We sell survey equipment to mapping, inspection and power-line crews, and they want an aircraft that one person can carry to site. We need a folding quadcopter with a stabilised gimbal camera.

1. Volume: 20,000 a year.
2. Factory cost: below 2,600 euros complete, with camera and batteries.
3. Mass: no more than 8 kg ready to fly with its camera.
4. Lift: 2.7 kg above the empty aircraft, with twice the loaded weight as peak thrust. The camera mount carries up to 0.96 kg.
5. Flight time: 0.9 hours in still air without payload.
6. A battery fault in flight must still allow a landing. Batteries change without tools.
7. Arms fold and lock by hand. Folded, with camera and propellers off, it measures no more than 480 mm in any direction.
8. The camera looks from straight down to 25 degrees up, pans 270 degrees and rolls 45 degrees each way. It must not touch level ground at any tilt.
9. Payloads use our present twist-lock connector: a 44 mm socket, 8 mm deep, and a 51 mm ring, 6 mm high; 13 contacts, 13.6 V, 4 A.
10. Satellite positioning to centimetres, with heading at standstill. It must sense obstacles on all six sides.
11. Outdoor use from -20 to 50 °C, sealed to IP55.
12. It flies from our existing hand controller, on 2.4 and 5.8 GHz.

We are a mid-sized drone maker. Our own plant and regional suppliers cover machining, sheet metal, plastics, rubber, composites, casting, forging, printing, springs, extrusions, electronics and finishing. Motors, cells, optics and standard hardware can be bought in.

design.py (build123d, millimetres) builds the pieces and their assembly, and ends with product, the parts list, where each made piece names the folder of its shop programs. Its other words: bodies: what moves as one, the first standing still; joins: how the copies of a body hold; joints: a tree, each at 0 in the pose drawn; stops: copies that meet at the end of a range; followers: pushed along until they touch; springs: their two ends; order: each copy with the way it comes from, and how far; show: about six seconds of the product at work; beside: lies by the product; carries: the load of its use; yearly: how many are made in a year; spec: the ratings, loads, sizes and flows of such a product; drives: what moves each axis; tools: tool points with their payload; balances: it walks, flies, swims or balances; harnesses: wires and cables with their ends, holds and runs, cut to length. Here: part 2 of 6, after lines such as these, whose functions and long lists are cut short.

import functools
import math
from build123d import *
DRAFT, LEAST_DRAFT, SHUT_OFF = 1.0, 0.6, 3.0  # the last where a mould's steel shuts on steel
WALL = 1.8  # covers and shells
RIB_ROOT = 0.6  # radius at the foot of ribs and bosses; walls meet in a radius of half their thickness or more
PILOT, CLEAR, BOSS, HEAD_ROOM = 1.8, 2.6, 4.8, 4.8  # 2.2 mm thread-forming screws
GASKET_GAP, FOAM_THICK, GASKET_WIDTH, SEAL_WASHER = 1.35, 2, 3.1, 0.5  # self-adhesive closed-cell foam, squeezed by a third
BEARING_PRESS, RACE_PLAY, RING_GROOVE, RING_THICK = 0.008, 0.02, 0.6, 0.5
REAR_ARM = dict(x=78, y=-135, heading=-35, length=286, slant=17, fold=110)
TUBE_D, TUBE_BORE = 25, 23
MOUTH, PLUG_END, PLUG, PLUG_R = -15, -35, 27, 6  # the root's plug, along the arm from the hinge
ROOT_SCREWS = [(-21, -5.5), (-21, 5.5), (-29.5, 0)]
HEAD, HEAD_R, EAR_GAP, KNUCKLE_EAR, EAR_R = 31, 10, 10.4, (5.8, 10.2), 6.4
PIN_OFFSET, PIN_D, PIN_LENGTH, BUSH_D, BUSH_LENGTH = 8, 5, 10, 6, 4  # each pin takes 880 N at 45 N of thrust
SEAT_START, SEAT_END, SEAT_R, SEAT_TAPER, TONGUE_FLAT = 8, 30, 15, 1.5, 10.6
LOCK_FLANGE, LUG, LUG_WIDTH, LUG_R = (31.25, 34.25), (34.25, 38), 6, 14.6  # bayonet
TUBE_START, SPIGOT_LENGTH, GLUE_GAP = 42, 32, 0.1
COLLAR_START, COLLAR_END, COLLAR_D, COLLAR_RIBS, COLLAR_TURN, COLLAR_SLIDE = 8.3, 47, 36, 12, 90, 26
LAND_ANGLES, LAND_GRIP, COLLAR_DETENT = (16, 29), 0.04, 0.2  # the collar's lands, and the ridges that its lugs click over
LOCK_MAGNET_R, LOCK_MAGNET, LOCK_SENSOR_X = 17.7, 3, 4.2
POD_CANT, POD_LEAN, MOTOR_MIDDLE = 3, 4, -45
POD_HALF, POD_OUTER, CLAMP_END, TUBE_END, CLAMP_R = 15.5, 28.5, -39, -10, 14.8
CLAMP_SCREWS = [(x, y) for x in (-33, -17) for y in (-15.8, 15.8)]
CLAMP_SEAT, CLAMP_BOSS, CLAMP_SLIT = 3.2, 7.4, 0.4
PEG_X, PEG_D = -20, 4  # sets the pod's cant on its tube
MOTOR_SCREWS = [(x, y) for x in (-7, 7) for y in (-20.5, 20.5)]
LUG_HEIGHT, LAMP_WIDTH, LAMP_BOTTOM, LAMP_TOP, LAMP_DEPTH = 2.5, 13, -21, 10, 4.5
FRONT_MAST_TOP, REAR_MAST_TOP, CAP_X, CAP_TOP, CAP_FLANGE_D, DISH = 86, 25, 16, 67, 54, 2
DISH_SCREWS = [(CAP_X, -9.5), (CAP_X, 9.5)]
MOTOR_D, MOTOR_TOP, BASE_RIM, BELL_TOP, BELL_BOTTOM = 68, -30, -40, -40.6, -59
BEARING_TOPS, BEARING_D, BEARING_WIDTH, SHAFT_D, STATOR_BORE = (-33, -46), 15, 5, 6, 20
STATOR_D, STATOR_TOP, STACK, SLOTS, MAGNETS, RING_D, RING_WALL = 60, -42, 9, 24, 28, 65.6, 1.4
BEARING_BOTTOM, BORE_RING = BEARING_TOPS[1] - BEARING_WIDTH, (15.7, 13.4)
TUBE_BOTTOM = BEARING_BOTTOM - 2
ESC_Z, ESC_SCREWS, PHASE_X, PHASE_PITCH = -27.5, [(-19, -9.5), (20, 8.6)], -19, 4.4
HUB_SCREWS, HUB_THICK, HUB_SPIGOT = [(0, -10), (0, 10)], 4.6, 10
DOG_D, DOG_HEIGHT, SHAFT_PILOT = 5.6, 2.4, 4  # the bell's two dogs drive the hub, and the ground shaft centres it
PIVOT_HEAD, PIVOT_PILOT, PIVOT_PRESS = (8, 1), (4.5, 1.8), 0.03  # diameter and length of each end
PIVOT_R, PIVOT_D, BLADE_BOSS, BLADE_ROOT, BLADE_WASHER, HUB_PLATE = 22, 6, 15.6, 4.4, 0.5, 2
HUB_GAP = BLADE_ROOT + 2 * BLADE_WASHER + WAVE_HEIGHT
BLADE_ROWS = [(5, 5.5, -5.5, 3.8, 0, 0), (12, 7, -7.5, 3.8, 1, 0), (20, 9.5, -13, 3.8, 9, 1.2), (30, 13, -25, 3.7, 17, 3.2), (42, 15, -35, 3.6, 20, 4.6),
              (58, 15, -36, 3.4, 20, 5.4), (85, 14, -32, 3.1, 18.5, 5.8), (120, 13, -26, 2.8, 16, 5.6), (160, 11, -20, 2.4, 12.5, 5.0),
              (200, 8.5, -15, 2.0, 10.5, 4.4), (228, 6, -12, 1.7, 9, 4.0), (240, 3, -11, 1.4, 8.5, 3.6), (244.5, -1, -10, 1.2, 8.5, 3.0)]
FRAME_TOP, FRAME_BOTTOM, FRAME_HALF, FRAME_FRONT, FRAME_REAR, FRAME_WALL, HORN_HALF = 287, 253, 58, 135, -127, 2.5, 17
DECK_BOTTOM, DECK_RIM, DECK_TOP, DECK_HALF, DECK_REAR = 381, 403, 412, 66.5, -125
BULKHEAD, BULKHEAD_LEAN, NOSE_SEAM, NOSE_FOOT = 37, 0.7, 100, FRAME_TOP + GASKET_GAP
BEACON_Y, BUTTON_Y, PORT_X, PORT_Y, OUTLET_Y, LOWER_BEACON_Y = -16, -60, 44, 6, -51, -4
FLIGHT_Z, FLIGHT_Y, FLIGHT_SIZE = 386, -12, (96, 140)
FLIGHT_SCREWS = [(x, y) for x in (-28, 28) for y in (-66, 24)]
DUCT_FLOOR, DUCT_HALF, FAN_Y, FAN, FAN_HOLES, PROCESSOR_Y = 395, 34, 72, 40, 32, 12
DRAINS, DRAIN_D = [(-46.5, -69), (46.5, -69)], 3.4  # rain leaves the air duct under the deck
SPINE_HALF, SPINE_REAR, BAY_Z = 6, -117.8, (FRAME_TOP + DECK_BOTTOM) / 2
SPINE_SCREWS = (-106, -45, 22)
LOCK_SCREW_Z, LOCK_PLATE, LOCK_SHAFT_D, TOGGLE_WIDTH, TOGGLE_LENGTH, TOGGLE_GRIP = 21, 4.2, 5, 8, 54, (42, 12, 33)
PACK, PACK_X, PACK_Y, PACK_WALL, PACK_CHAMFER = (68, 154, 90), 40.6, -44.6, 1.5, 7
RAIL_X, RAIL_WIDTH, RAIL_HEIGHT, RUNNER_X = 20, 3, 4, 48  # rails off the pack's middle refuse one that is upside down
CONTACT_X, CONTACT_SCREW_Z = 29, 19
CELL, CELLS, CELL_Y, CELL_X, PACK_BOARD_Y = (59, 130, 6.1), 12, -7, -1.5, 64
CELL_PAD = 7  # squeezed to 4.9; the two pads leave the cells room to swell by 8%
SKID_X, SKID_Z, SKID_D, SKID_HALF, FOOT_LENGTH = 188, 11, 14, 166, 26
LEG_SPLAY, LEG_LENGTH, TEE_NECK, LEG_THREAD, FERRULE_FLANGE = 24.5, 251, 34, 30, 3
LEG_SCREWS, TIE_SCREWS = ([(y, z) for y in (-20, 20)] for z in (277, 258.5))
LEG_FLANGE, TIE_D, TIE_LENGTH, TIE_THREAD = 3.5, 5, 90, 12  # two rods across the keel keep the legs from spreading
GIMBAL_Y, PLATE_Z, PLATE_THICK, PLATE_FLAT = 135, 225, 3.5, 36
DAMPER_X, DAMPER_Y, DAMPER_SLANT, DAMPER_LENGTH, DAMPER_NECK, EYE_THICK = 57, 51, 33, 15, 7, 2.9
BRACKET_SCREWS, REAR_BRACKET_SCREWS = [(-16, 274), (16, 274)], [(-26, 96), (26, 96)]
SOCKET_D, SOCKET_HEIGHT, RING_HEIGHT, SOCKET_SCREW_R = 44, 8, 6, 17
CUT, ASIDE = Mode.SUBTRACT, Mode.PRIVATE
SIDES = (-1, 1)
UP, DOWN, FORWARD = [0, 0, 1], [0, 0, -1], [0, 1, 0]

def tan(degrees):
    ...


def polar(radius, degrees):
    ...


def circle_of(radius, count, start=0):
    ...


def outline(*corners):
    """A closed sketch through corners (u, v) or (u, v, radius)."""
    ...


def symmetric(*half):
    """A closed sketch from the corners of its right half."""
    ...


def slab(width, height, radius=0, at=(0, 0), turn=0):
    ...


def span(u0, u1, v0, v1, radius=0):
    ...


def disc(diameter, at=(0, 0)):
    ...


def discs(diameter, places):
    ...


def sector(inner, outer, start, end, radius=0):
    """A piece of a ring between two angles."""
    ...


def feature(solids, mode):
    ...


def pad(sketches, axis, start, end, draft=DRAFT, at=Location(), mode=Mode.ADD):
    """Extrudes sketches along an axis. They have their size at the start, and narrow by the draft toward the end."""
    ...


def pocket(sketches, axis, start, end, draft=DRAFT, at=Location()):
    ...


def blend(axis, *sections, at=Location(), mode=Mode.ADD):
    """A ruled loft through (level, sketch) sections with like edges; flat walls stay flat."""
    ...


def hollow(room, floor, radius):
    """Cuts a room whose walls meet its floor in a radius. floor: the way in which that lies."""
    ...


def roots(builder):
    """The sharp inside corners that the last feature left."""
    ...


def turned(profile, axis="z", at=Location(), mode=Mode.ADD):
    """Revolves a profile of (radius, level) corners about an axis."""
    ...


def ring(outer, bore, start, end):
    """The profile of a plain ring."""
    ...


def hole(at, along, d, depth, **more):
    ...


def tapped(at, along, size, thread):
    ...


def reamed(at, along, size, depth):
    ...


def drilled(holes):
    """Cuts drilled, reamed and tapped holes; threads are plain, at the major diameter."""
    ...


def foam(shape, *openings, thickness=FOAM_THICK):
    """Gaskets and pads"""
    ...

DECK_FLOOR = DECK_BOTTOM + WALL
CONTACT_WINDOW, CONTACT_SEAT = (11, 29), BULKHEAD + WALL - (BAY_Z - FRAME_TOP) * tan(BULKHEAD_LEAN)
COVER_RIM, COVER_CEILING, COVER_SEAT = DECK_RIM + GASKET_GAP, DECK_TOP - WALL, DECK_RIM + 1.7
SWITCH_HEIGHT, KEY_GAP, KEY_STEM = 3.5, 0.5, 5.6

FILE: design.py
def duct_plan(inset=0.0):
    half, wide = DUCT_HALF - inset, PORT_X + 7.5 - inset
    return symmetric((half, 119 - inset, 3), (half, OUTLET_Y + 23 - inset, 2), (wide, OUTLET_Y + 23 - inset, 3), (wide, OUTLET_Y - 23 + inset, 3))


DUCT_WALL, PROCESSOR_HEIGHT, PAD_THICK, PAD_GAP = 1.5, 2.4, 2, 1.5  # thermal pads are squeezed by a quarter
FAN_SCREWS = [(s * FAN_HOLES / 2, FAN_Y + s * FAN_HOLES / 2) for s in SIDES]
FAN_Z, SINK_SEAT, FAN_LEAD, FAN_LEAD_HOLE = DUCT_FLOOR + DUCT_WALL + 3.5, FLIGHT_Z + 2.9, (27, FAN_Y + 8), 6.5
CHIMNEYS, CHIMNEY_BORE = [(0, BEACON_Y), (0, BUTTON_Y)], 14.4


def sink_holes():
    return [tapped((x, y, FAN_Z), (0, 0, -1), 2, 3.7) for x, y in FAN_SCREWS]


def make_heat_sink(machined=True):
    """A finned, drained tray that keeps cooling air and rain apart from the electronics"""
    floor, top, chip = DUCT_FLOOR + DUCT_WALL, COVER_CEILING - GASKET_GAP, FLIGHT_Z + 1.6 + PROCESSOR_HEIGHT + PAD_GAP
    with BuildPart() as sink:
        pad(duct_plan(), "z", top, DUCT_FLOOR, 1.5)
        pad(discs(9, FLIGHT_SCREWS), "z", DUCT_FLOOR, FLIGHT_Z + 1.6, 3)
        pad(discs(7.6, DRAINS), "z", DUCT_FLOOR, DECK_FLOOR + GASKET_GAP, 2)
        pad(slab(20, 20, 2, (0, PROCESSOR_Y)), "z", DUCT_FLOOR, chip, 3)
        pad(discs(5.4, FAN_SCREWS), "z", DUCT_FLOOR, DUCT_FLOOR - 1.5, 10)
        pocket(duct_plan(DUCT_WALL), "z", top, floor, 2)
        pad([slab(1.9, 48, 0.9, (x, 22)) for x in range(-20, 21, 5)] + [slab(1.9, 20, 0.9, (x, -38)) for x in range(-20, 21, 10)], "z", floor, top - 2, 1.5)
        pad(discs(CHIMNEY_BORE + 3.6, CHIMNEYS), "z", floor, top, 1.5)
        pocket(discs(CHIMNEY_BORE, CHIMNEYS), "z", top, floor, 2)
        pad(discs(5.4, FAN_SCREWS), "z", floor, FAN_Z, 3)
        pocket(discs(5.8, FLIGHT_SCREWS), "z", floor, SINK_SEAT, 3)
        pocket(discs(2.8, FLIGHT_SCREWS), "z", SINK_SEAT, FLIGHT_Z + 1.6, 3)
        pocket(discs(DRAIN_D + 1, DRAINS), "z", floor, DECK_FLOOR + GASKET_GAP, 2.8)
        pocket([disc(FAN_LEAD_HOLE, FAN_LEAD), disc(8.4, CHIMNEYS[0]), disc(KEY_STEM + 1, CHIMNEYS[1])], "z", floor, DUCT_FLOOR, 3)
        if machined:
            drilled(sink_holes())
    return sink.part


def make_duct_gasket():
    """Seals duct and chimneys, and keeps the fan from drawing its own air."""
    outlets = [span(s * (PORT_X - 8), s * (PORT_X + 5.9), OUTLET_Y - 21.4, OUTLET_Y + 21.4, 2) for s in SIDES]
    front_vent = span(DUCT_WALL - DUCT_HALF, DUCT_HALF - DUCT_WALL, 103, 117, 2)
    return foam(duct_plan(-1.8), disc(FAN + 0.2, (0, FAN_Y)), front_vent, *outlets, *discs(CHIMNEY_BORE - 0.4, CHIMNEYS))


def make_drain_gasket():
    return foam(disc(DRAIN_D + 2 * GASKET_WIDTH), disc(DRAIN_D))


# ---------------------------------------------------------------- spine, battery lock and batteries
SPINE_HEIGHT, SPINE_FRONT, LOCK_POCKET = DECK_BOTTOM - FRAME_TOP, BULKHEAD - 1.6, 12


def spine_holes():
    ends = [hole((0, y, s * SPINE_HEIGHT / 2), (0, 0, -s), 2.4, 8.5) for s in SIDES for y in SPINE_SCREWS]
    return ends + [hole((0, SPINE_REAR, s * LOCK_SCREW_Z), (0, 1, 0), PILOT, 7) for s in SIDES]


def make_spine(machined=True):
    """An I-beam between the batteries; origin at their mid height."""
    top, web, flange = SPINE_HEIGHT / 2, 1.1, 2.4
    bosses = [span(y - 2.5, y + 2.5, s * top, s * (top - 11.2)) for s in SIDES for y in SPINE_SCREWS]
    bosses += [slab(19.2, 4.5, 0, (SPINE_REAR, s * LOCK_SCREW_Z)) for s in SIDES] + [span(SPINE_REAR, SPINE_REAR + LOCK_POCKET + 2.2, -8, 8)]
    with BuildSketch() as bay:  # between the flanges, round the bosses of the screws and the lock
        add(span(SPINE_REAR + flange, SPINE_FRONT - flange, flange - top, top - flange))
        add(bosses, mode=CUT)
        fillet(bay.vertices(), 1.8)
    with BuildPart() as spine:
        pad(span(SPINE_REAR, SPINE_FRONT, -top, top, 1), "x", 0, SPINE_HALF, LEAST_DRAFT)
        hollow(pad(bay.face(), "x", SPINE_HALF, web, mode=ASIDE), (-1, 0, 0), flange / 2)
        pocket(slab(2 * LOCK_POCKET, 11.4, 1, (SPINE_REAR, 0)), "x", SPINE_HALF, 0)  # room for the lock's spring and shaft
        mirror(about=Plane.YZ)
        if machined:
            drilled(spine_holes())
    return spine.part


DETENT_R, DETENT_HEIGHT, DETENT_RAMP, LOCK_SEAT = 4.2, 0.7, 45, 1.6


def make_lock_plate():
    """The strip on the spine's rear edge that carries the battery toggle; origin on that edge."""
    screws = [(0, s * LOCK_SCREW_Z) for s in SIDES]
    with BuildPart() as plate:
        pad(slab(2 * SPINE_HALF, SPINE_HEIGHT - 1, 1), "y", 0, -LOCK_PLATE)
        edge = TOGGLE_WIDTH / 2 + 0.03
        pad([span(s * edge, s * (SPINE_HALF - 0.2), s * edge, s * 9) for s in SIDES], "y", -LOCK_PLATE, -LOCK_PLATE - 2, 0)  # ends of the quarter turn
        pocket(discs(2.5, circle_of(DETENT_R, 4)), "y", -LOCK_PLATE, DETENT_HEIGHT + 0.05 - LOCK_PLATE, 90 - DETENT_RAMP)
        pocket(discs(HEAD_ROOM, screws), "y", -LOCK_PLATE, -LOCK_SEAT)
        pocket(discs(CLEAR, screws) + [disc(LOCK_SHAFT_D + 0.1)], "y", -LOCK_PLATE, 0, 0)
    return plate.part


TOGGLE_BORE, TOGGLE_LIFT, CROSS_PIN, CROSS_PIN_DEPTH, SHOULDER_D = 9, DETENT_HEIGHT + 0.1, (2, 10), 5.5, 6.8
LOCK_SPRING = dict(wire=1.2, outer=9.6, active_coils=3, free_length=12.8, fitted_length=9)  # 39 N, against the packs' 26 N of weight
SHAFT_NECK = LOCK_SPRING["fitted_length"] + LOCK_PLATE


def toggle_holes():
    return [hole((0, 0, 0), (0, -1, 0), LOCK_SHAFT_D, TOGGLE_BORE + 0.6), hole((0, -CROSS_PIN_DEPTH, 5.3), (0, 0, -1), CROSS_PIN[0] + 0.1, 11)]


def toggle_core(mode=CUT):
    """The shaft's seat as moulded, and the neck cored out behind it."""
    return pad(disc(LOCK_SHAFT_D - 0.5), "y", 0, TOGGLE_GRIP[1] - TOGGLE_GRIP[2] - 1, mode=mode)


def make_battery_toggle(machined=True):
    """A bar across both packs, with a T-handle. Origin on the face that bears on the lock plate."""
    length, depth, reach = TOGGLE_GRIP
    with BuildPart() as toggle:
        for s in SIDES:
            pad(span(-TOGGLE_LENGTH / 2, TOGGLE_LENGTH / 2, -3.5, 0, 0.5), "z", 0, s * TOGGLE_WIDTH / 2, LEAST_DRAFT)
            pad(symmetric((TOGGLE_LENGTH / 2 - 4, -3), (4, -7)), "z", 0, s * 1.5, 2)
            pad(span(-length / 2, length / 2, -reach, depth - reach, 1.5), "z", 0, s * 2.25, 2)
        turned([(0, -1), (5.3, -1), (5.3, -TOGGLE_BORE), (4, -TOGGLE_BORE - 3), (4, depth - reach - 1), (2, depth - reach - 4), (0, depth - reach - 4)], "y")
        pad(discs(2.6, circle_of(DETENT_R, 2)), "y", -0.1, DETENT_HEIGHT, 90 - DETENT_RAMP)
        toggle_core()
        if machined:
            drilled(toggle_holes())
    return toggle.part


def toggle_shaft_profile():
    """Its shoulder meets the lock plate as the toggle clears its detents, so the packs cannot draw it further."""
    r, length, shoulder = LOCK_SHAFT_D / 2 - 0.05, SHAFT_NECK + TOGGLE_BORE, TOGGLE_LIFT - LOCK_SPRING["fitted_length"]
    return [(0, -length), (r - 0.4, -length), (r, 0.7 - length), (r, shoulder), (SHOULDER_D / 2, shoulder), (SHOULDER_D / 2, 0), (4.9, 0), (4.9, 1.6), (4.5, 2), (0, 2)]


def toggle_shaft_holes():
    return [hole((0, LOCK_SHAFT_D / 2, -SHAFT_NECK - CROSS_PIN_DEPTH), (0, -1, 0), CROSS_PIN[0], LOCK_SHAFT_D + 0.5)]


def make_toggle_shaft(machined=True):
    with BuildPart() as shaft:
        turned(toggle_shaft_profile())
        if machined:
            drilled(toggle_shaft_holes())
    return shaft.part


def make_lock_spring():
    with BuildPart() as spring:
        turned(ring(LOCK_SPRING["outer"], LOCK_SPRING["outer"] - 2 * LOCK_SPRING["wire"], 0, LOCK_SPRING["fitted_length"]))
    return spring.part


SOCKET_X, KEYPAD_X, SEAM_STEP, PACK_SEAM = CONTACT_X - PACK_X, 2, 0.7, 60
GROOVE_X, GROOVE_DEPTH, GROOVE_END = RAIL_X - PACK_X, RAIL_HEIGHT - (SPINE_HEIGHT - PACK[2]) / 2, 8 - PACK[1] / 2


def pack_plan(inset=0.0, outer=0.0):
    """A pack from above; its chamfered side, +x, is drawn in by outer."""
    x, y, c = PACK[0] / 2 - inset, PACK[1] / 2 - inset, 5 - inset * 0.6
    return outline((-x, -y, 1), (x - outer - c, -y, 1), (x - outer, c - y, 1), (x - outer, y - c, 1), (x - outer - c, y, 1), (-x, y, 1))


def pack_notches(up, mode=CUT):
    """Half of the openings for the socket and for the keypad's lead."""
    front, top, half = PACK[1] / 2, CONTACT_WINDOW[1] / 2, CONTACT_WINDOW[0] / 2 - 0.3
    notch = lambda grow, back, mouth: span(SOCKET_X - half - grow, SOCKET_X + half + grow, front - back, front + mouth)
    lean = top * tan(SHUT_OFF)  # the socket's opening has a rebate for the sealant, whose sides lean
    return [blend("z", (-up, notch((top + 1) * tan(DRAFT), 3, 0.1)), (up * top, notch(0, 3, 0.1)), mode=mode),
            blend("z", (0, notch(lean, 0.75, 0.3 + lean)), (up * top, notch(0, 0.55, 0.3)), mode=mode),
            pad(slab(5, 4, 0, (KEYPAD_X, 1 - front)), "z", -2 * up, up * 1.5, mode=mode)]


def cell_stops():
    """Ribs on the case's walls that hold the cells sideways, behind and at their front corners"""
    x, y = PACK[0] / 2 - 1.2, PACK[1] / 2 - 1.2
    flank, front, rear = lambda s: CELL_X + s * (CELL[0] / 2 + 0.1), CELL_Y + CELL[1] / 2 + 0.1, CELL_Y - CELL[1] / 2 - 0.1
    return ([span(flank(1), x, v - 1, v + 1) for v in (-60, -7, 46)] + [span(flank(-1), -x, rear, rear + 2), span(flank(-1), -x, front - 2, front + 1.5)]
            + [span(u - 1, u + 1, rear, -y) for u in (-12, 14)] + [span(flank(s) - 2.8 * s, s * x, front, front + 2) for s in SIDES])


def pack_half(up):
    """Half a battery case, from the seam at z = 0. The two packs are alike; the left one lies upside down."""
    top, wall = PACK[2] / 2, PACK_WALL
    with BuildPart() as case:
        blend("z", (0, pack_plan()), (up * (top - PACK_CHAMFER), pack_plan(0.45)), (up * top, pack_plan(0.55, PACK_CHAMFER - 2)))
        if up < 0:  # a stepped seam sets the halves to each other for welding
            pad(pack_plan(0.8), "z", 0, SEAM_STEP, 0)
            pocket(pack_plan(wall), "z", 0, SEAM_STEP, 0)
        else:
            pocket(pack_plan(0.75), "z", 0, SEAM_STEP + 0.1, 0)
        room = blend("z", (0, pack_plan(wall)), (up * (top - PACK_CHAMFER - 0.5), pack_plan(wall + 0.45)), (up * (top - wall), pack_plan(wall + 0.55, PACK_CHAMFER - 2.7)), mode=ASIDE)
        hollow(room, (0, 0, up), wall / 2)
        skin = blend("z", (0, pack_plan(0.7)), (up * (top - PACK_CHAMFER - 0.2), pack_plan(1.1)), (up * (top - 0.8), pack_plan(1.15, PACK_CHAMFER - 2.3)), mode=ASIDE)
        add([rib & skin for rib in pad(cell_stops(), "z", up * (top - 1), up * 10, LEAST_DRAFT, mode=ASIDE).solids()])
        fillet(roots(case), RIB_ROOT)
        pad(slab(RAIL_WIDTH + 3.4, PACK[1] - 2.6, 0, (GROOVE_X, 0)), "z", up * (top - 1), up * (top - wall - GROOVE_DEPTH))
        pad([slab(1.4, CELL[1] - 6, 0, (x, CELL_Y)) for x in range(-12, 24, 5)], "z", up * (top - 1), up * (top - wall - GROOVE_DEPTH), LEAST_DRAFT)  # press the cells' pads
        pocket(span(GROOVE_X - RAIL_WIDTH / 2 - 0.2, GROOVE_X + RAIL_WIDTH / 2 + 0.2, GROOVE_END, PACK[1]), "z", up * top, up * (top - GROOVE_DEPTH))  # shut behind, so the pack goes in socket first
        pad([slab(8, 1.5, 0, (x, PACK_BOARD_Y + 0.8 + s * 1.65)) for s in SIDES for x in (-11, 18)], "z", up * (top - 1), up * (top - 6))  # board slots
        blend("z", *[(up * z, span(PACK[0] / 2 - depth, PACK[0], PACK_SEAM - half, PACK_SEAM + half)) for z, depth, half in ((0, 0.3, 0.5), (top, 0.85, 0.9))], mode=CUT)  # seam line
        pack_notches(up)
    return case.part


def make_battery_upper_case():
    return pack_half(1)


def make_battery_lower_case():
    return pack_half(-1)


def make_cell_pad():
    return foam(slab(CELL[0] - 8, CELL[1] - 6, 3), thickness=CELL_PAD)


# ---------------------------------------------------------------- arm hinges
def seat_radius(along):
    """The tapered seat that the collar closes round."""
    return SEAT_R - (along - SEAT_START) * tan(SEAT_TAPER)


def tongue_face(along):
    """The flat on which the open arm stops."""
    return -TONGUE_FLAT - (along - SEAT_START) * tan(DRAFT)


ROOT_WEB, ROOT_BORE, PIN_TOP = MOUTH + 3.5, (21.5, 18.4), 15


def plug_turn(slant):
    return Rot(slant, 0, 0)


def root_holes(slant):
    pins = [reamed((0, PIN_OFFSET, HEAD / 2), (0, 0, -1), PIN_D, HEAD + 2)]
    frames = [plug_turn(slant + face) * Pos(x, y, PLUG / 2) for face in (0, 180) for x, y in ROOT_SCREWS]
    return pins + [tapped(at.position, -at.z_axis.direction, 3, 7.5) for at in frames]


def hinge_root(slant, machined):
    """The fixed half of an arm hinge. X runs along the arm, Z along the pin; the arm folds toward +Y."""
    with BuildPart() as root:
        pad(slab(HEAD, HEAD, HEAD_R), "x", MOUTH, SEAT_START - 0.5)
        tongue = turned([(0, 0), (seat_radius(0), 0), (seat_radius(SEAT_END), SEAT_END), (0, SEAT_END)], "x", mode=ASIDE)
        add(tongue & pad(span(-20, -5, -7.8, 7.8), "x", 0, SEAT_END, mode=ASIDE))
        pocket(span(tongue_face(SEAT_END), 30, -EAR_GAP - 0.55, EAR_GAP + 0.55, 1), "x", SEAT_END, ROOT_WEB)
        pocket(outline((-8, 20), (-8, 15.6), (-4, 14), (6.5, 14, 6), (6.5, 6), (9, 2), (9, 20)), "z", -HEAD, HEAD, 0)  # the ears clear the folding arm
        pad(slab(PLUG, PLUG, PLUG_R), "x", MOUTH, PLUG_END, at=plug_turn(slant))
        pocket(slab(*ROOT_BORE, PLUG_R), "x", PLUG_END, MOUTH - 1, 2, plug_turn(slant))
        pocket(disc(16.8), "x", MOUTH - 1, ROOT_WEB, 2)
        if machined:
            drilled(root_holes(slant))
    return root.part


LEFT_ROOT_SLANT, RIGHT_ROOT_SLANT = 180 - REAR_ARM["slant"], REAR_ARM["slant"]


def make_front_hinge_root(machined=True):
    return hinge_root(0, machined)


def make_right_rear_hinge_root(machined=True):
    return hinge_root(RIGHT_ROOT_SLANT, machined)


def make_left_rear_hinge_root(machined=True):
    return hinge_root(LEFT_ROOT_SLANT, machined)


SPIGOT_R, SPIGOT_END, KNUCKLE_BORE = TUBE_BORE / 2 - GLUE_GAP, TUBE_START + SPIGOT_LENGTH, 17


def knuckle_holes():
    return [reamed((0, PIN_OFFSET, KNUCKLE_EAR[1]), (0, 0, -1), BUSH_D, 2 * KNUCKLE_EAR[1] + 2)]


def knuckle_slot(mode=CUT):
    return pad(span(-20, 20, -KNUCKLE_EAR[0] - 0.3, KNUCKLE_EAR[0] + 0.3), "x", -EAR_R - 1, SEAT_START + 0.5, 1.5, mode=mode)


def knuckle_core(mode=CUT):
    """The cable way at the hinge's end, narrowed where it passes between the ears."""
    half = [(-9.3, 8.8, 7.5), (-0.5, 8.8, 2), (1.5, KNUCKLE_EAR[0], 1), (9.3, KNUCKLE_EAR[0], 4)]
    return pad(outline(*[(y, -z, r) for y, z, r in half], *reversed(half)), "x", -EAR_R - 1, SEAT_END, 1.2, mode=mode)


def make_arm_knuckle(machined=True):
    """The moving half of an arm hinge, bonded into the tube."""
    neck, bore = TUBE_D / 2, KNUCKLE_BORE / 2
    with BuildPart() as knuckle:
        turned([(0, SEAT_START), (SEAT_R, SEAT_START + 0.4), (seat_radius(SEAT_END), SEAT_END - 0.1), (neck, SEAT_END), (neck, TUBE_START - 0.1), (SPIGOT_R, TUBE_START),
                (SPIGOT_R, SPIGOT_END - 1), (SPIGOT_R - 0.5, SPIGOT_END), (0, SPIGOT_END)], "x", Rot(90, 0, 0))
        ear = outline((SEAT_START + 1, -5), (SEAT_START + 1, 10), (3.4, PIN_OFFSET + EAR_R, EAR_R), (-EAR_R, PIN_OFFSET + EAR_R, EAR_R), (-EAR_R, PIN_OFFSET - 4, EAR_R))
        lug = outline((LUG[0], 1), (LUG[0], -1), (LUG[0] + 1, -LUG_WIDTH / 2), (LUG[1], -LUG_WIDTH / 2), (LUG[1], LUG_WIDTH / 2), (LUG[0] + 1, LUG_WIDTH / 2))  # ramps draw the collar home
        for s in SIDES:
            pad(ear, "z", s * (KNUCKLE_EAR[0] - 1), s * KNUCKLE_EAR[1], 2)
            pad(lug, "z", s * (neck - 1), s * LUG_R, 0)
            flat = outline((0, tongue_face(0) + 0.3), (SEAT_END + 0.4, tongue_face(SEAT_END) + 0.3), (SEAT_END + 2, -20), (0, -20))
            pocket(flat, "z", s * SEAT_R, 0)
        knuckle_slot()
        knuckle_core()
        turned([(0, SEAT_END), (bore, SEAT_END), (bore + 0.8, SPIGOT_END), (0, SPIGOT_END)], "x", Rot(90, 0, 0), CUT)
        if machined:
            drilled(knuckle_holes())
    return knuckle.part


def make_arm_collar():
    """Slides over root and knuckle, and locks behind the knuckle's lugs by a quarter turn.

    Only four lands touch the taper. The lugs draw them tight, and the collar springs oval and presses the tongue on the knuckle.
    """
    r, play, chamber = COLLAR_D / 2, 0.25, LUG_R + 0.6
    with BuildPart() as collar:
        turned([(seat_radius(COLLAR_START) + 0.6, COLLAR_START), (r + 2, COLLAR_START), (r + 1.9, COLLAR_START + 3.5), (r, COLLAR_START + 5), (r - 0.5, COLLAR_END - 3),
                (r - 1.4, COLLAR_END), (chamber + 0.2, COLLAR_END), (chamber, LOCK_FLANGE[1]), (TUBE_D / 2 + 0.15, LOCK_FLANGE[1]), (TUBE_D / 2 + 0.15, LOCK_FLANGE[0]),
                (seat_radius(LOCK_FLANGE[0]) + play, LOCK_FLANGE[0]), (seat_radius(COLLAR_START + 1) + play, COLLAR_START + 1)], "x")
        land = outline((COLLAR_START + 1, SEAT_R + 0.5), *[(x, seat_radius(x) - LAND_GRIP) for x in (COLLAR_START + 2.5, LOCK_FLANGE[0])], (LOCK_FLANGE[0], SEAT_R + 0.5))
        for start in (LAND_ANGLES[0], -LAND_ANGLES[1], 180 + LAND_ANGLES[0], 180 - LAND_ANGLES[1]):
            revolve(Rot(start, 0, 0) * land, Axis.X, LAND_ANGLES[1] - LAND_ANGLES[0])
        ridge = outline((LOCK_FLANGE[1], -1.2), (LOCK_FLANGE[1] + COLLAR_DETENT, -1.6), (LOCK_FLANGE[1] + COLLAR_DETENT, -2), (LOCK_FLANGE[1], -2.8))
        for turn in (0, 180):
            pad(ridge, "z", TUBE_D / 2 + 0.3, chamber + 0.2, 0, Rot(turn, 0, 0))
        ribs = [slab(2.6, 4.4, 0.9, polar(r + 0.1, angle), angle) for angle in range(15, 360, 360 // COLLAR_RIBS)]
        pad(ribs, "x", COLLAR_START + 3, COLLAR_END - 6)
        stops = [slab(2.6, 2, 0, (s * (LUG_WIDTH / 2 + 1.35), s * 13.9)) for s in SIDES] + [slab(2, 2.6, 0, (s * 13.9, s * (LUG_WIDTH / 2 + 1.35))) for s in SIDES]
        pad([Rot(0, 0, 90) * stop for stop in stops], "x", LOCK_FLANGE[1], LOCK_FLANGE[1] + 2.8, 0)  # ends of the quarter turn
        pocket(slab(2 * LUG_R + 0.5, LUG_WIDTH + 0.6), "x", LOCK_FLANGE[1], LOCK_FLANGE[0], 0)  # ways for the lugs
        pocket(slab(2 * LUG_R + 1, LUG_WIDTH + 1.1), "x", COLLAR_START, LOCK_FLANGE[0], LEAST_DRAFT)
        pocket(disc(LOCK_MAGNET + 0.05, (-LOCK_MAGNET_R, 0)), "x", COLLAR_START, COLLAR_START + LOCK_MAGNET, 0)  # magnet of the lock sensor
    return collar.part


BUNG_LENGTH, BUNG_HOLE, BUNG_SQUEEZE, BUNG_SLIT = 4, 6, 0.95, 0.8  # the squeeze shuts the slit


def bung(section):
    """Seals a bore and grips the arm's cables. It opens at its slit to go round them, and silicone potting fills the gaps between them"""
    with BuildPart() as rubber:
        pad(section, "z", 0, BUNG_LENGTH, 2)
        pocket([disc(BUNG_HOLE), span(0, TUBE_D, -BUNG_SLIT / 2, BUNG_SLIT / 2)], "z", 0, BUNG_LENGTH, 0)
    return rubber.part


def make_root_bung():
    return bung(slab(*[side + 2 * BUNG_SQUEEZE for side in ROOT_BORE], PLUG_R + BUNG_SQUEEZE, turn=90))


def make_tube_bung():
    return bung(disc(TUBE_BORE + 2 * BUNG_SQUEEZE))


# ---------------------------------------------------------------- motor pods
MOTOR_FRAME = Pos(0, 0, MOTOR_MIDDLE) * Rot(0, -POD_LEAN, 0) * Pos(0, 0, -MOTOR_MIDDLE)
LAMP_FRAME = Pos(POD_OUTER, 0, 0) * Rot(0, -POD_LEAN, 0)  # on the pod's outer face
POD_FOOT, POD_CORNER, POST_START, SADDLE_END, CABLE_WAY = -34, 7, -6, TUBE_END + 2.6, 10.5
POD_INNER_END = [(POD_FOOT, -27), (-22, -28), (0, -36.5)]  # level and place


def pod_section(level, start, half, inset=0.0):
    return level, span(start, POD_OUTER - level * tan(POD_LEAN) - inset, -half, half, POD_CORNER - inset)


def clamp_half(up):
    """Half of the sleeve round the arm tube, as a solid."""
    sleeve = turned([(0, CLAMP_END), (TUBE_D / 2, CLAMP_END), (CLAMP_R, CLAMP_END + 0.4), (CLAMP_R, SADDLE_END - 0.2), (CABLE_WAY, SADDLE_END), (0, SADDLE_END)], "x", Rot(90, 0, 0), ASIDE)
    return sleeve & pad(slab(100, 100), "z", 0, up * 20, 0, mode=ASIDE)


def tube_seat():
    turned([(0, CLAMP_END - 1), (TUBE_D / 2, CLAMP_END - 1), (TUBE_D / 2, TUBE_END), (CABLE_WAY, TUBE_END + 0.1), (CABLE_WAY, POST_START + 5), (0, POST_START + 5)], "x", Rot(90, 0, 0), CUT)


def pod_side(level):
    return POD_HALF - level * tan(LEAST_DRAFT)


def pod_hollow(mode=CUT):
    return blend("z", pod_section(POD_FOOT, -25, pod_side(POD_FOOT) - 2, 2), pod_section(0, -24.5, POD_HALF - 2, 2), mode=mode)


def lamp_window(end, mode=CUT):
    return pad(span(POD_OUTER - 4, POD_OUTER + 6, -LAMP_WIDTH / 2, LAMP_WIDTH / 2), "z", 0, end, mode=mode)


def make_pod_housing():
    with BuildPart() as pod:
        blend("z", *[pod_section(z, x, pod_side(z)) for z, x in POD_INNER_END])
        pad([slab(7.6, 14, 3.6, (x, y - math.copysign(3.2, y))) for x, y in MOTOR_SCREWS], "z", MOTOR_TOP, MOTOR_TOP + LUG_HEIGHT, 6, MOTOR_FRAME)
        pad(discs(6.6, CLAMP_SCREWS[:2]), "z", 0, -10)
        pad(discs(5.8, CLAMP_SCREWS[2:]), "z", POD_FOOT, 0, LEAST_DRAFT)
        pod_hollow()
        add(clamp_half(-1))
        tube_seat()
        pad(disc(PEG_D, (PEG_X, 0)), "z", -TUBE_D / 2 - 0.5, 0.5 - TUBE_BORE / 2)
        blend("z", (-4, span(-32.6, -26.4, -10.6, 10.6, 0.6)), (-16, span(-28.2, -26.7, -10.2, 10.2, 0.5)), mode=CUT)  # cored under the saddle
        pocket(slab(100, 100), "z", MOTOR_TOP, MOTOR_TOP - 10, 0, MOTOR_FRAME)
        pocket(discs(PILOT, CLAMP_SCREWS), "z", 0, -8.5, 0)
        pocket(discs(3.7, MOTOR_SCREWS), "z", MOTOR_TOP, MOTOR_TOP + LUG_HEIGHT, 5, MOTOR_FRAME)
        lamp_window(LAMP_BOTTOM)  # the lamp slides in from above
    return pod.part


def mast(sections, roof):
    """The upper half of the tube clamp with its antenna post. Sections: level, inner end, half width."""
    top = sections[-1][0]
    with BuildPart() as post:
        blend("z", *[pod_section(*s) for s in sections])
        add(clamp_half(1))
        for x, _ in CLAMP_SCREWS[::2]:  # ribs over the sleeve, from screw to screw
            revolve(Pos(x, 0) * symmetric((1.3, CLAMP_R - 0.5), (0.8, CLAMP_R + 1.4)), Axis.X, 180)
        pad(discs(CLAMP_BOSS, CLAMP_SCREWS), "z", 0, 12)
        hollow(blend("z", *[pod_section(min(z, top - roof), start + WALL, half - WALL, WALL) for z, start, half in sections], mode=ASIDE), UP, WALL / 2)
        tube_seat()
        lamp_window(LAMP_TOP)
        pocket(discs(HEAD_ROOM + 0.1, CLAMP_SCREWS), "z", 14, CLAMP_SEAT)
        pocket(discs(CLEAR, CLAMP_SCREWS), "z", CLAMP_SEAT, 0, 0)
        pocket(span(CLAMP_END - 1, TUBE_END + 0.5, -25, 25), "z", 0, CLAMP_SLIT, 0)  # the screws close this slit on the tube
    return post.part


def make_front_mast():
    return mast([(0, POST_START - 3, POD_HALF), (16, POST_START - 2.7, POD_HALF - 0.3), (30, 4, 14), (FRONT_MAST_TOP, 7.5, 12)], WALL)


def make_rear_mast():
    with BuildPart() as post:
        add(mast([(0, POST_START - 3, POD_HALF), (16, POST_START - 2.7, POD_HALF - 0.3), (REAR_MAST_TOP, POST_START + 3, 15)], WALL))
        pad(discs(BOSS, DISH_SCREWS), "z", REAR_MAST_TOP - 1, REAR_MAST_TOP - 7)
        pocket(discs(PILOT, DISH_SCREWS) + [disc(8, (CAP_X - 6, 0))], "z", REAR_MAST_TOP, REAR_MAST_TOP - 6, 0)
    return post.part


def make_antenna_dish():
    """The floor under a satellite antenna; origin on top of the mast."""
    r, screws = CAP_FLANGE_D / 2, [(x - CAP_X, y) for x, y in DISH_SCREWS]
    with BuildPart() as dish:
        turned([(0, 0), (r - 2, 0), (r, DISH - 0.8), (r, DISH), (r - 2.05, DISH), (r - 2.1, DISH + 1.5), (r - 3.4, DISH + 1.5), (r - 3.5, DISH),
                (17.5, DISH), (17.4, DISH + 2.4), (15.6, DISH + 2.4), (15.5, DISH), (0, DISH)])
        pocket(discs(CLEAR, screws) + [disc(8, (-6, 0))], "z", 0, DISH, 0)
    return dish.part


def make_antenna_cap():
    r, top = CAP_FLANGE_D / 2, CAP_TOP - REAR_MAST_TOP
    with BuildPart() as cap:
        turned([(r - 2, DISH), (r, DISH), (r - 0.2, DISH + 3.4), (24, DISH + 4.4), (21, top, 2), (0, top), (0, top - 1.5), (19.6, top - 1.5, 1), (22.6, DISH + 2.6), (r - 2.05, DISH + 2)])
    return cap.part


LENS_BOTTOM, POD_LAMPS = LAMP_BOTTOM + 0.35, (-1.5, -10)


def make_pod_lamp_lens():
    """Origin on the pod's outer face, at its rim."""
    half = lambda z: LAMP_WIDTH / 2 - 0.05 - abs(z) * tan(DRAFT)
    face = lambda inset, r: symmetric((half(LAMP_TOP) - inset, LAMP_TOP - 0.1 - inset, r), (half(LENS_BOTTOM) - inset, LENS_BOTTOM + inset, r))
    with BuildPart() as lens:
        pad(face(0, 0.6), "x", -LAMP_DEPTH, 0.4, LEAST_DRAFT)
        hollow(pad(face(1.4, 1), "x", -LAMP_DEPTH, -1.1, mode=ASIDE), (1, 0, 0), 0.75)
        pad(discs(8, [(0, z) for z in POD_LAMPS]), "x", 0.4, 1.2, 55)
    return lens.part


# ---------------------------------------------------------------- motors and propellers
BASE_DECK, TURNING_STOCK = MOTOR_TOP - 2, 0.5


def base_holes():
    return [tapped((x, y, MOTOR_TOP), (0, 0, -1), 3, 7) for x, y in MOTOR_SCREWS] + [tapped((x, y, ESC_Z), (0, 0, -1), 2, 5.5) for x, y in ESC_SCREWS]


def make_motor_base(machined=True):
    r, tube, seat = MOTOR_D / 2, STATOR_BORE / 2 - 0.02, (BEARING_D - BEARING_PRESS) / 2
    stock = 0 if machined else TURNING_STOCK
    taper = 0 if machined else 0.35
    groove = ring(BORE_RING[0], 2 * seat, BEARING_BOTTOM - RING_GROOVE, BEARING_BOTTOM)
    with BuildPart() as base:
        turned([(6, MOTOR_TOP), (r - 1.2, MOTOR_TOP), (r - 0.16, MOTOR_TOP - 1), (r, BASE_RIM), (r - 1.4, BASE_RIM), (r - 1.8, BASE_DECK, 0.8),
                (tube + 1.6, BASE_DECK, 0.8), (tube + 1.3, STATOR_TOP - stock), (tube + stock + taper / 2, STATOR_TOP - stock), (tube + stock - taper / 2, TUBE_BOTTOM),
                *([(BEARING_D / 2 + 0.3, TUBE_BOTTOM), (seat, TUBE_BOTTOM + 0.3), *groove] if machined else [(BEARING_D / 2 - 0.3, TUBE_BOTTOM)]),
                (seat - stock - taper, BEARING_TOPS[0] - stock), (6.1, BEARING_TOPS[0] - stock)])
        pad(discs(7, MOTOR_SCREWS), "z", BASE_DECK, MOTOR_TOP - 6, 3)
        pad(discs(4.6, ESC_SCREWS), "z", MOTOR_TOP, ESC_Z, 3)
        pad([sector(r - 2.8, r - 1.3, middle - 56, middle + 56, 0.5) for middle in (90, 270)], "z", MOTOR_TOP, MOTOR_TOP + 2.5, 3)  # rims round the vents
        vents = [sector(25.5, 31, a - 10, a + 10, 1.2) for middle in (90, 270) for a in range(middle - 36, middle + 37, 24)]
        pocket(vents + [slab(5, 13.4, 2.4, (PHASE_X, 0))], "z", MOTOR_TOP, BASE_DECK, 3)  # the leads' slot drains the pod, whose board is varnished
        if machined:
            drilled(base_holes())
    return base.part


BELL_FLOOR, BELL_HUB, RING_SEAT, BELL_SPIGOT = BELL_BOTTOM + 2, BELL_BOTTOM + 4.5, STATOR_TOP - STACK - 1, BELL_BOTTOM - 2.5

def bell_holes():
    return [tapped((x, y, BELL_BOTTOM - DOG_HEIGHT), (0, 0, 1), 3, DOG_HEIGHT + 5.5) for x, y in HUB_SCREWS]


def make_motor_bell(machined=True):
    """With its shaft and magnets it is balanced to G6.3, by putty inside the rim."""
    r, seat = MOTOR_D / 2, RING_D / 2 + 0.02
    stock, bore = (0, SHAFT_D / 2) if machined else (TURNING_STOCK, 0)
    start = [(bore, BELL_SPIGOT)] if machined else [(0, BELL_HUB), (1.8, BELL_HUB), (2.2, BELL_SPIGOT)]  # cored, and drilled through later
    with BuildPart() as bell:
        turned([*start, (HUB_SPIGOT / 2 - 0.4, BELL_SPIGOT), (HUB_SPIGOT / 2 - 0.05, BELL_SPIGOT + 0.4), (HUB_SPIGOT / 2, BELL_BOTTOM), (r - 3, BELL_BOTTOM),
                (r - 0.25, BELL_BOTTOM + 2.6), (r, BELL_TOP), (seat - 0.6 * stock, BELL_TOP), (seat - 1.4 * stock, RING_SEAT + stock), (seat - 1.2, RING_SEAT + stock),
                (seat - 1.4, BELL_FLOOR, 2), (15.5, BELL_FLOOR), (14, BELL_HUB), (5.2, BELL_HUB), (4.3, BEARING_BOTTOM), (bore, BEARING_BOTTOM)])
        pad(discs(DOG_D, HUB_SCREWS), "z", BELL_BOTTOM, BELL_BOTTOM - DOG_HEIGHT, 2)
        pocket([sector(18, 28, a + 8, a + 52, 2) for a in range(0, 360, 60)], "z", BELL_FLOOR, BELL_BOTTOM, 3)  # drains
        if machined:
            drilled(bell_holes())
    return bell.part


SHAFT_END = BELL_SPIGOT - SHAFT_PILOT
SHAFT_THREAD, SHAFT_PRESS, SPACER, SPACER_LENGTH = 7, 0.03, (14.9, 13), BEARING_TOPS[0] - BEARING_WIDTH - BEARING_TOPS[1]


def make_motor_shaft():
    r, top, press = (SHAFT_D - RACE_PLAY) / 2, BEARING_TOPS[0], (SHAFT_D + SHAFT_PRESS) / 2
    with BuildPart() as shaft:
        turned([(0, SHAFT_END), (r - 0.3, SHAFT_END), (r, SHAFT_END + 0.3), (r, BELL_SPIGOT), (press, BELL_SPIGOT + 0.3), (press, BEARING_BOTTOM - 0.5), (r, BEARING_BOTTOM),
                (r, top - 0.3), (r - 0.3, top), (0, top)])
        drilled([tapped((0, 0, top), (0, 0, -1), 3, SHAFT_THREAD)])
    return shaft.part


def make_bearing_spacer():
    with BuildPart() as spacer:
        turned(ring(*SPACER, 0, SPACER_LENGTH))
    return spacer.part


PIVOTS = [(s * PIVOT_R, 0) for s in (1, -1)]


def hub_holes():
    return [reamed((x, y, 0), (0, 0, -1), PIVOT_D, HUB_THICK + 1) for x, y in PIVOTS] + [reamed((0, 0, 0), (0, 0, -1), SHAFT_D, HUB_THICK + HUB_GAP + 1)]


def make_propeller_hub(machined=True):
    """Origin on the face that meets the bell."""
    with BuildPart() as hub:
        pad([slab(2 * PIVOT_R + 16, 16, 7.9), slab(14, 29.6, 6.9)], "z", 0, -HUB_THICK, 2)
        pad(disc(13), "z", -HUB_THICK, -HUB_THICK - HUB_GAP + 0.2, 2)
        pocket(disc(HUB_SPIGOT + 0.6), "z", 0, -2.8, 1.5)
        pocket(disc(SHAFT_D - 1), "z", -2.8, -HUB_THICK - HUB_GAP + 2, 3)
        pocket(discs(DOG_D + 0.2, HUB_SCREWS), "z", 0, -DOG_HEIGHT - 0.1, 2)
        pocket(discs(PIVOT_HEAD[0] + 0.5, PIVOTS), "z", 0, -PIVOT_HEAD[1] - 0.1, 2)
        pocket(discs(3.6, HUB_SCREWS), "z", 0, -HUB_THICK, 2)
        if machined:
            drilled(hub_holes())
    return hub.part


PIVOT_TOP, PIVOT_STOCK = HUB_GAP + HUB_THICK - 0.1, 0.05


def pivot_profile(stock=0.0):
    """From the pilot that enters the hub plate up to the head."""
    r, pilot, head, neck = (PIVOT_D + PIVOT_PRESS) / 2 + stock, PIVOT_PILOT[0] / 2 - 0.02, PIVOT_HEAD[0] / 2, PIVOT_TOP - PIVOT_HEAD[1]
    return [(0, -PIVOT_PILOT[1]), (pilot - 0.2, -PIVOT_PILOT[1]), (pilot, 0.3 - PIVOT_PILOT[1]), (pilot, 0), (r, 0), (r, neck), (head, neck), (head, PIVOT_TOP), (0, PIVOT_TOP)]


def pivot_holes():
    return [tapped((0, 0, -PIVOT_PILOT[1]), (0, 0, 1), 3, 7)]


def make_pivot_bush(machined=True):
    """Pressed through the hub and seated in the plate, it takes a blade's 825 N in double shear. Origin on the plate"""
    with BuildPart() as bush:
        turned(pivot_profile(0 if machined else PIVOT_STOCK))
        if machined:
            drilled(pivot_holes())
    return bush.part


HUB_PLATE_CORNERS = [(sx * x, sy * y, r) for sx, sy, way in ((1, 1, 1), (1, -1, -1), (-1, -1, 1), (-1, 1, -1))
                     for x, y, r in ((7, 6.5, 4), (14, 8, 4), (PIVOT_R + 8, 8, 7.5))[::way]]


def make_hub_plate():
    with BuildPart() as plate:
        pad(outline(*HUB_PLATE_CORNERS), "z", 0, HUB_PLATE, 0)
        pocket(discs(PIVOT_PILOT[0], PIVOTS), "z", 0, HUB_PLATE, 0)
    return plate.part


def blade_section(row, hand):
    """Points on a section's camber line from leading to trailing edge, each with its half thickness."""
    x, lead, trail, thick, pitch, height = row
    chord, points = lead - trail, []
    for s in (0, 0.04, 0.12, 0.3, 0.55, 0.8, 1):
        camber = 4 * s * (1 - s) * 0.045 * chord * min(pitch / 9, 1)
        half = 0.45 + (thick / 2 - 0.45) * 2.6 * math.sqrt(s) * (1 - s)
        points.append((Vector(x, hand * (lead - s * chord), height - s * chord * tan(pitch) + camber), half))
    return points


def blade(hand):
    """Origin on the pivot. Hand 1 turns anticlockwise seen from above. Blades are paired by their moment about the pivot, within 2 g mm."""
    sections = []
    for row in BLADE_ROWS:
        upper, lower = ([p + Vector(0, 0, s * half) for p, half in blade_section(row, hand)] for s in (1, -1))
        steps = list(range(len(upper)))
        sections.append(Face(Wire([Edge.make_spline(upper, parameters=steps), Edge.make_line(upper[-1], lower[-1]),
                                   Edge.make_spline(lower[::-1], parameters=steps), Edge.make_line(lower[0], upper[0])])))
    with BuildPart() as wing:
        loft(sections)
        for s in SIDES:
            pad(disc(BLADE_BOSS), "z", 0, s * BLADE_ROOT / 2, 2, Rot(0, 0, 180))
        pocket(disc(PIVOT_D + 0.2), "z", -BLADE_ROOT / 2, BLADE_ROOT / 2, 0)
    return wing.part


def make_propeller_blade_ccw():
    return blade(1)


def make_propeller_blade_cw():
    with BuildPart() as wing:
        mirror(blade(1), Plane.XZ)
    return wing.part


# ---------------------------------------------------------------- legs
LEG_FRAME = Pos(SKID_X, 0, SKID_Z) * Rot(0, -LEG_SPLAY, 0) * Pos(0, 0, LEG_LENGTH)
FROM_AIRCRAFT = LEG_FRAME.inverse()
LEG_PLUG, LEG_PLUG_LENGTH, LEG_KEY, THREAD_LENGTH, RELIEF, SOCKET_TOP = 22, 30, 9.4, 8, 3.5, 50


LEG_WEDGE, WEDGE_LENGTH, FERRULE_GAP = 1.2, 7, 0.5  # the collar draws the flats' wedges tight before the flange can seat


def keyed(diameter, flat):
    """A round with two flats, which keep the skid fore and aft."""
    return (disc(diameter) & slab(2 * flat, 2 * diameter)).face()


def leg_plug(play, length, mode=Mode.ADD):
    """The ferrule's plug, or with play the socket's bore. The flats flare into wedges at the mouth, which have no play."""
    flat, knee = LEG_KEY + play, WEDGE_LENGTH * (1 - play / LEG_WEDGE)
    flats = symmetric((LEG_KEY + LEG_WEDGE * (1 + 1 / WEDGE_LENGTH), -1), (flat, knee), (flat - length * tan(DRAFT), length + knee))
    barrel = pad(disc(LEG_PLUG + 1.5 * play), "z", -FERRULE_GAP, length, at=Rot(0, 0, 90), mode=ASIDE)
    return feature([barrel & pad(flats, "y", -LEG_PLUG, LEG_PLUG, 0, mode=ASIDE)], mode)


def socket_holes():
    return [hole((FROM_AIRCRAFT * Pos(FRAME_HALF, y, z)).position, FROM_AIRCRAFT.x_axis.direction, 3.4, LEG_FLANGE + 1) for y, z in LEG_SCREWS + TIE_SCREWS]


def make_leg_socket(machined=True):
    r, thread, shoulder = 15.5, LEG_THREAD / 2, THREAD_LENGTH + RELIEF
    nose = [(thread - 1, 0), (thread, 1), (thread, THREAD_LENGTH), (thread - 1.2, THREAD_LENGTH), (thread - 1.2, shoulder), (r, shoulder)] if machined else [(r, 0)]
    with BuildPart() as socket:
        turned([(0, 0), *nose, (r, 26), (r - 3, SOCKET_TOP, 4), (0, SOCKET_TOP + 1)])
        for s in SIDES:
            pad(span(FRAME_HALF - 2, FRAME_HALF + LEG_FLANGE + 0.3, FRAME_BOTTOM + 2, 282, 1), "y", 0, s * 25, at=FROM_AIRCRAFT)
            pad(span(FRAME_HALF, 76, FRAME_BOTTOM + 3, 270, 1), "y", 0, s * 5, 2, FROM_AIRCRAFT)
        pocket(span(-50, 50, 200, 320), "x", FRAME_HALF, FRAME_HALF - 20, 0, FROM_AIRCRAFT)
        leg_plug(0.1, LEG_PLUG_LENGTH + 8, CUT)
        pocket((disc(LEG_PLUG - 2) & span(4 - LEG_KEY, LEG_KEY - 1, -LEG_PLUG, LEG_PLUG)).face(), "z", LEG_PLUG_LENGTH + 8, SOCKET_TOP - 4)
        if machined:
            drilled(socket_holes())
    return socket.part


def make_strut_ferrule():
    end = -FERRULE_FLANGE - 30
    with BuildPart() as ferrule:
        leg_plug(0, LEG_PLUG_LENGTH)
        turned([(0, -FERRULE_GAP), (14.1, -FERRULE_GAP), (14.05, -FERRULE_FLANGE), (TUBE_BORE / 2 - 0.03, -FERRULE_FLANGE), (TUBE_BORE / 2 - 0.32, end + 0.6), (10.7, end), (0, end)])
        core = keyed(LEG_PLUG - 6.4, LEG_KEY - 3.2)
        hollow(pad(core.fillet_2d(3, core.vertices()), "z", LEG_PLUG_LENGTH, 0, LEAST_DRAFT, mode=ASIDE), DOWN, 1.5)
        hollow(pad(disc(17.6), "z", end, -FERRULE_FLANGE, LEAST_DRAFT, mode=ASIDE), UP, 1.5)
    return ferrule.part


LEG_COLLAR_TOP, LEG_COLLAR_BOTTOM, LEG_THREAD_CORE, LEG_GLAND = 10, -17, 28.5, (0.8, 1.35)


def leg_collar_holes():
    return [hole((0, 0, LEG_COLLAR_TOP), (0, 0, -1), LEG_THREAD_CORE, LEG_COLLAR_TOP + FERRULE_FLANGE, tap=LEG_THREAD, tap_depth=LEG_COLLAR_TOP + 1.4, pitch=1.5)]


def make_leg_collar(machined=True):
    """A wing nut that draws the strut's ferrule into the socket. An O-ring on the strut keeps it from shaking loose."""
    core, top, gland = LEG_THREAD_CORE / 2, LEG_COLLAR_TOP, TUBE_D / 2 + LEG_GLAND[0]
    bore = [(core, -1.4), (LEG_THREAD / 2, -1.4), (LEG_THREAD / 2, top)] if machined else [(core + 0.12, top)]
    with BuildPart() as collar:
        turned([(17.2, top), (16.9, -FERRULE_FLANGE - 2), (15.6, -FERRULE_FLANGE - 4), (15.3, LEG_COLLAR_BOTTOM), (TUBE_D / 2 + 0.15, LEG_COLLAR_BOTTOM),
                (TUBE_D / 2 + 0.3, -FERRULE_FLANGE - LEG_GLAND[1]), (gland, -FERRULE_FLANGE - LEG_GLAND[1]), (gland, -FERRULE_FLANGE), (core, -FERRULE_FLANGE), *bore], at=Rot(0, 0, 90))
        for s in SIDES:
            pad([outline((t * 14.5, -3.5), (t * 25.5, -7, 3), (t * 25.5, LEG_COLLAR_BOTTOM + 0.5, 3), (t * 14.5, LEG_COLLAR_BOTTOM + 0.5)) for t in SIDES], "x", 0, s * 1.6, 3)
    return collar.part


TEE_HALF, TEE_TOP = 22, TEE_NECK + 28


def make_skid_tee():
    """Origin on the skid's axis."""
    top, bore = TEE_TOP, SKID_D / 2 + 0.05
    with BuildPart() as tee:
        turned([(0, 0), (10.5, 0), (13, 14), (13, TEE_NECK), (SPIGOT_R, TEE_NECK), (SPIGOT_R, top - 0.6), (SPIGOT_R - 0.5, top), (0, top)], at=Rot(0, 0, 90))
        turned([(0, -TEE_HALF), (9, -TEE_HALF), (11, -10), (11, 10), (9, TEE_HALF), (0, TEE_HALF)], "y", Rot(0, 90, 0))
        turned([(0, -TEE_HALF), (bore + 0.2, -TEE_HALF), (bore, 0), (bore + 0.2, TEE_HALF), (0, TEE_HALF)], "y", Rot(0, 90, 0), CUT)
        add(pad(disc(18.6), "z", top, 6.5, LEAST_DRAFT, mode=ASIDE) - pad(disc(SKID_D + 4.6), "y", -TEE_HALF, TEE_HALF, 0, mode=ASIDE), mode=CUT)
    return tee.part


def make_foot():
    """Origin at the skid's end, Z outward."""
    r, inner = SKID_Z, 4 - FOOT_LENGTH
    treads = [corner for z in (-16, -10, -4) for corner in ((r, z - 1), (r - 1, z - 0.6), (r - 1, z + 0.6), (r, z + 1))]
    with BuildPart() as foot:
        turned([(SKID_D / 2 - 0.4, inner), (r - 2, inner), (r, inner + 2), *treads, (r, 4, 2.5), (0, 4), (0, 0), (SKID_D / 2 - 0.4, 0)])
    return foot.part


# ---------------------------------------------------------------- gimbal mount
DAMPER_R, DAMPER_BEARING = math.hypot(DAMPER_X, DAMPER_Y), math.degrees(math.atan2(DAMPER_Y, DAMPER_X))
DAMPER_TURNS = [DAMPER_BEARING, 180 - DAMPER_BEARING, -DAMPER_BEARING, 180 + DAMPER_BEARING]
PLATE_FRAME = Pos(0, GIMBAL_Y, PLATE_Z)
EYE_D = 17


def damper_frame(turn):
    """On the underside of one of the plate's eyes, Z up the damper; from the middle of the plate."""
    return Rot(0, 0, turn) * Pos(DAMPER_R, 0, (PLATE_FLAT - DAMPER_R) * tan(DAMPER_SLANT)) * Rot(0, DAMPER_SLANT, 0)


def eye_underside(at):
    return at * Pos(EYE_THICK * tan(DAMPER_SLANT) / 2, 0, 0) * disc(EYE_D)


def eye(at):
    """A slanted disc whose rim leaves the mould along z."""
    high = at * Pos(-EYE_THICK * tan(DAMPER_SLANT) / 2, 0, EYE_THICK) * disc(EYE_D - 0.4)
    loft([eye_underside(at), high])


def eye_hole(at):
    return hole((at * Pos(0, 0, EYE_THICK)).position, -at.z_axis.direction, DAMPER_NECK, EYE_THICK + 0.5)


def strut(start, end, width, height, mode=Mode.ADD):
    """A drafted bar between two points on its underside."""
    start, end = Vector(start), Vector(end)
    run = end - start
    at = Pos(start) * Rot(0, 0, math.degrees(math.atan2(run.Y, run.X)))
    section = lambda z: symmetric((width / 2, z), (width / 2 - height * tan(3), z + height))
    return blend("x", (0, section(0)), (math.hypot(run.X, run.Y), section(run.Z)), at=at, mode=mode)


SOCKET_SCREWS = circle_of(SOCKET_SCREW_R, 4)


def plate_holes():
    return [eye_hole(damper_frame(turn)) for turn in DAMPER_TURNS]


def make_damper_plate(machined=True):
    with BuildPart() as plate:
        pad(disc(SOCKET_D + 4), "z", 0, PLATE_THICK, 3)
        for turn in DAMPER_TURNS:
            strut((*polar(20, turn), 0), (*polar(PLATE_FLAT, turn), 0), 9, PLATE_THICK)
            strut((*polar(PLATE_FLAT, turn), 0), (damper_frame(turn) * Pos(-5.6, 0, 0)).position, 9, PLATE_THICK)
            eye(damper_frame(turn))
        pocket(discs(2.8, SOCKET_SCREWS) + [disc(20)], "z", PLATE_THICK, 0)
        if machined:
            drilled(plate_holes())
    return plate.part


def upper_eyes(turns):
    return [PLATE_FRAME * damper_frame(turn) * Pos(0, 0, EYE_THICK + DAMPER_LENGTH) for turn in turns]


BRACKET_PAD, BRACKET_FOOT = 3.5, BRACKET_SCREWS[0][1] - 6
FRONT_STRUT_WIDTHS, REAR_STRUT_WIDTH = (6, 6, 3.5), 6.5


def front_bracket_pad():
    return span(-27, 27, FRAME_FRONT, FRAME_FRONT + BRACKET_PAD, 1)
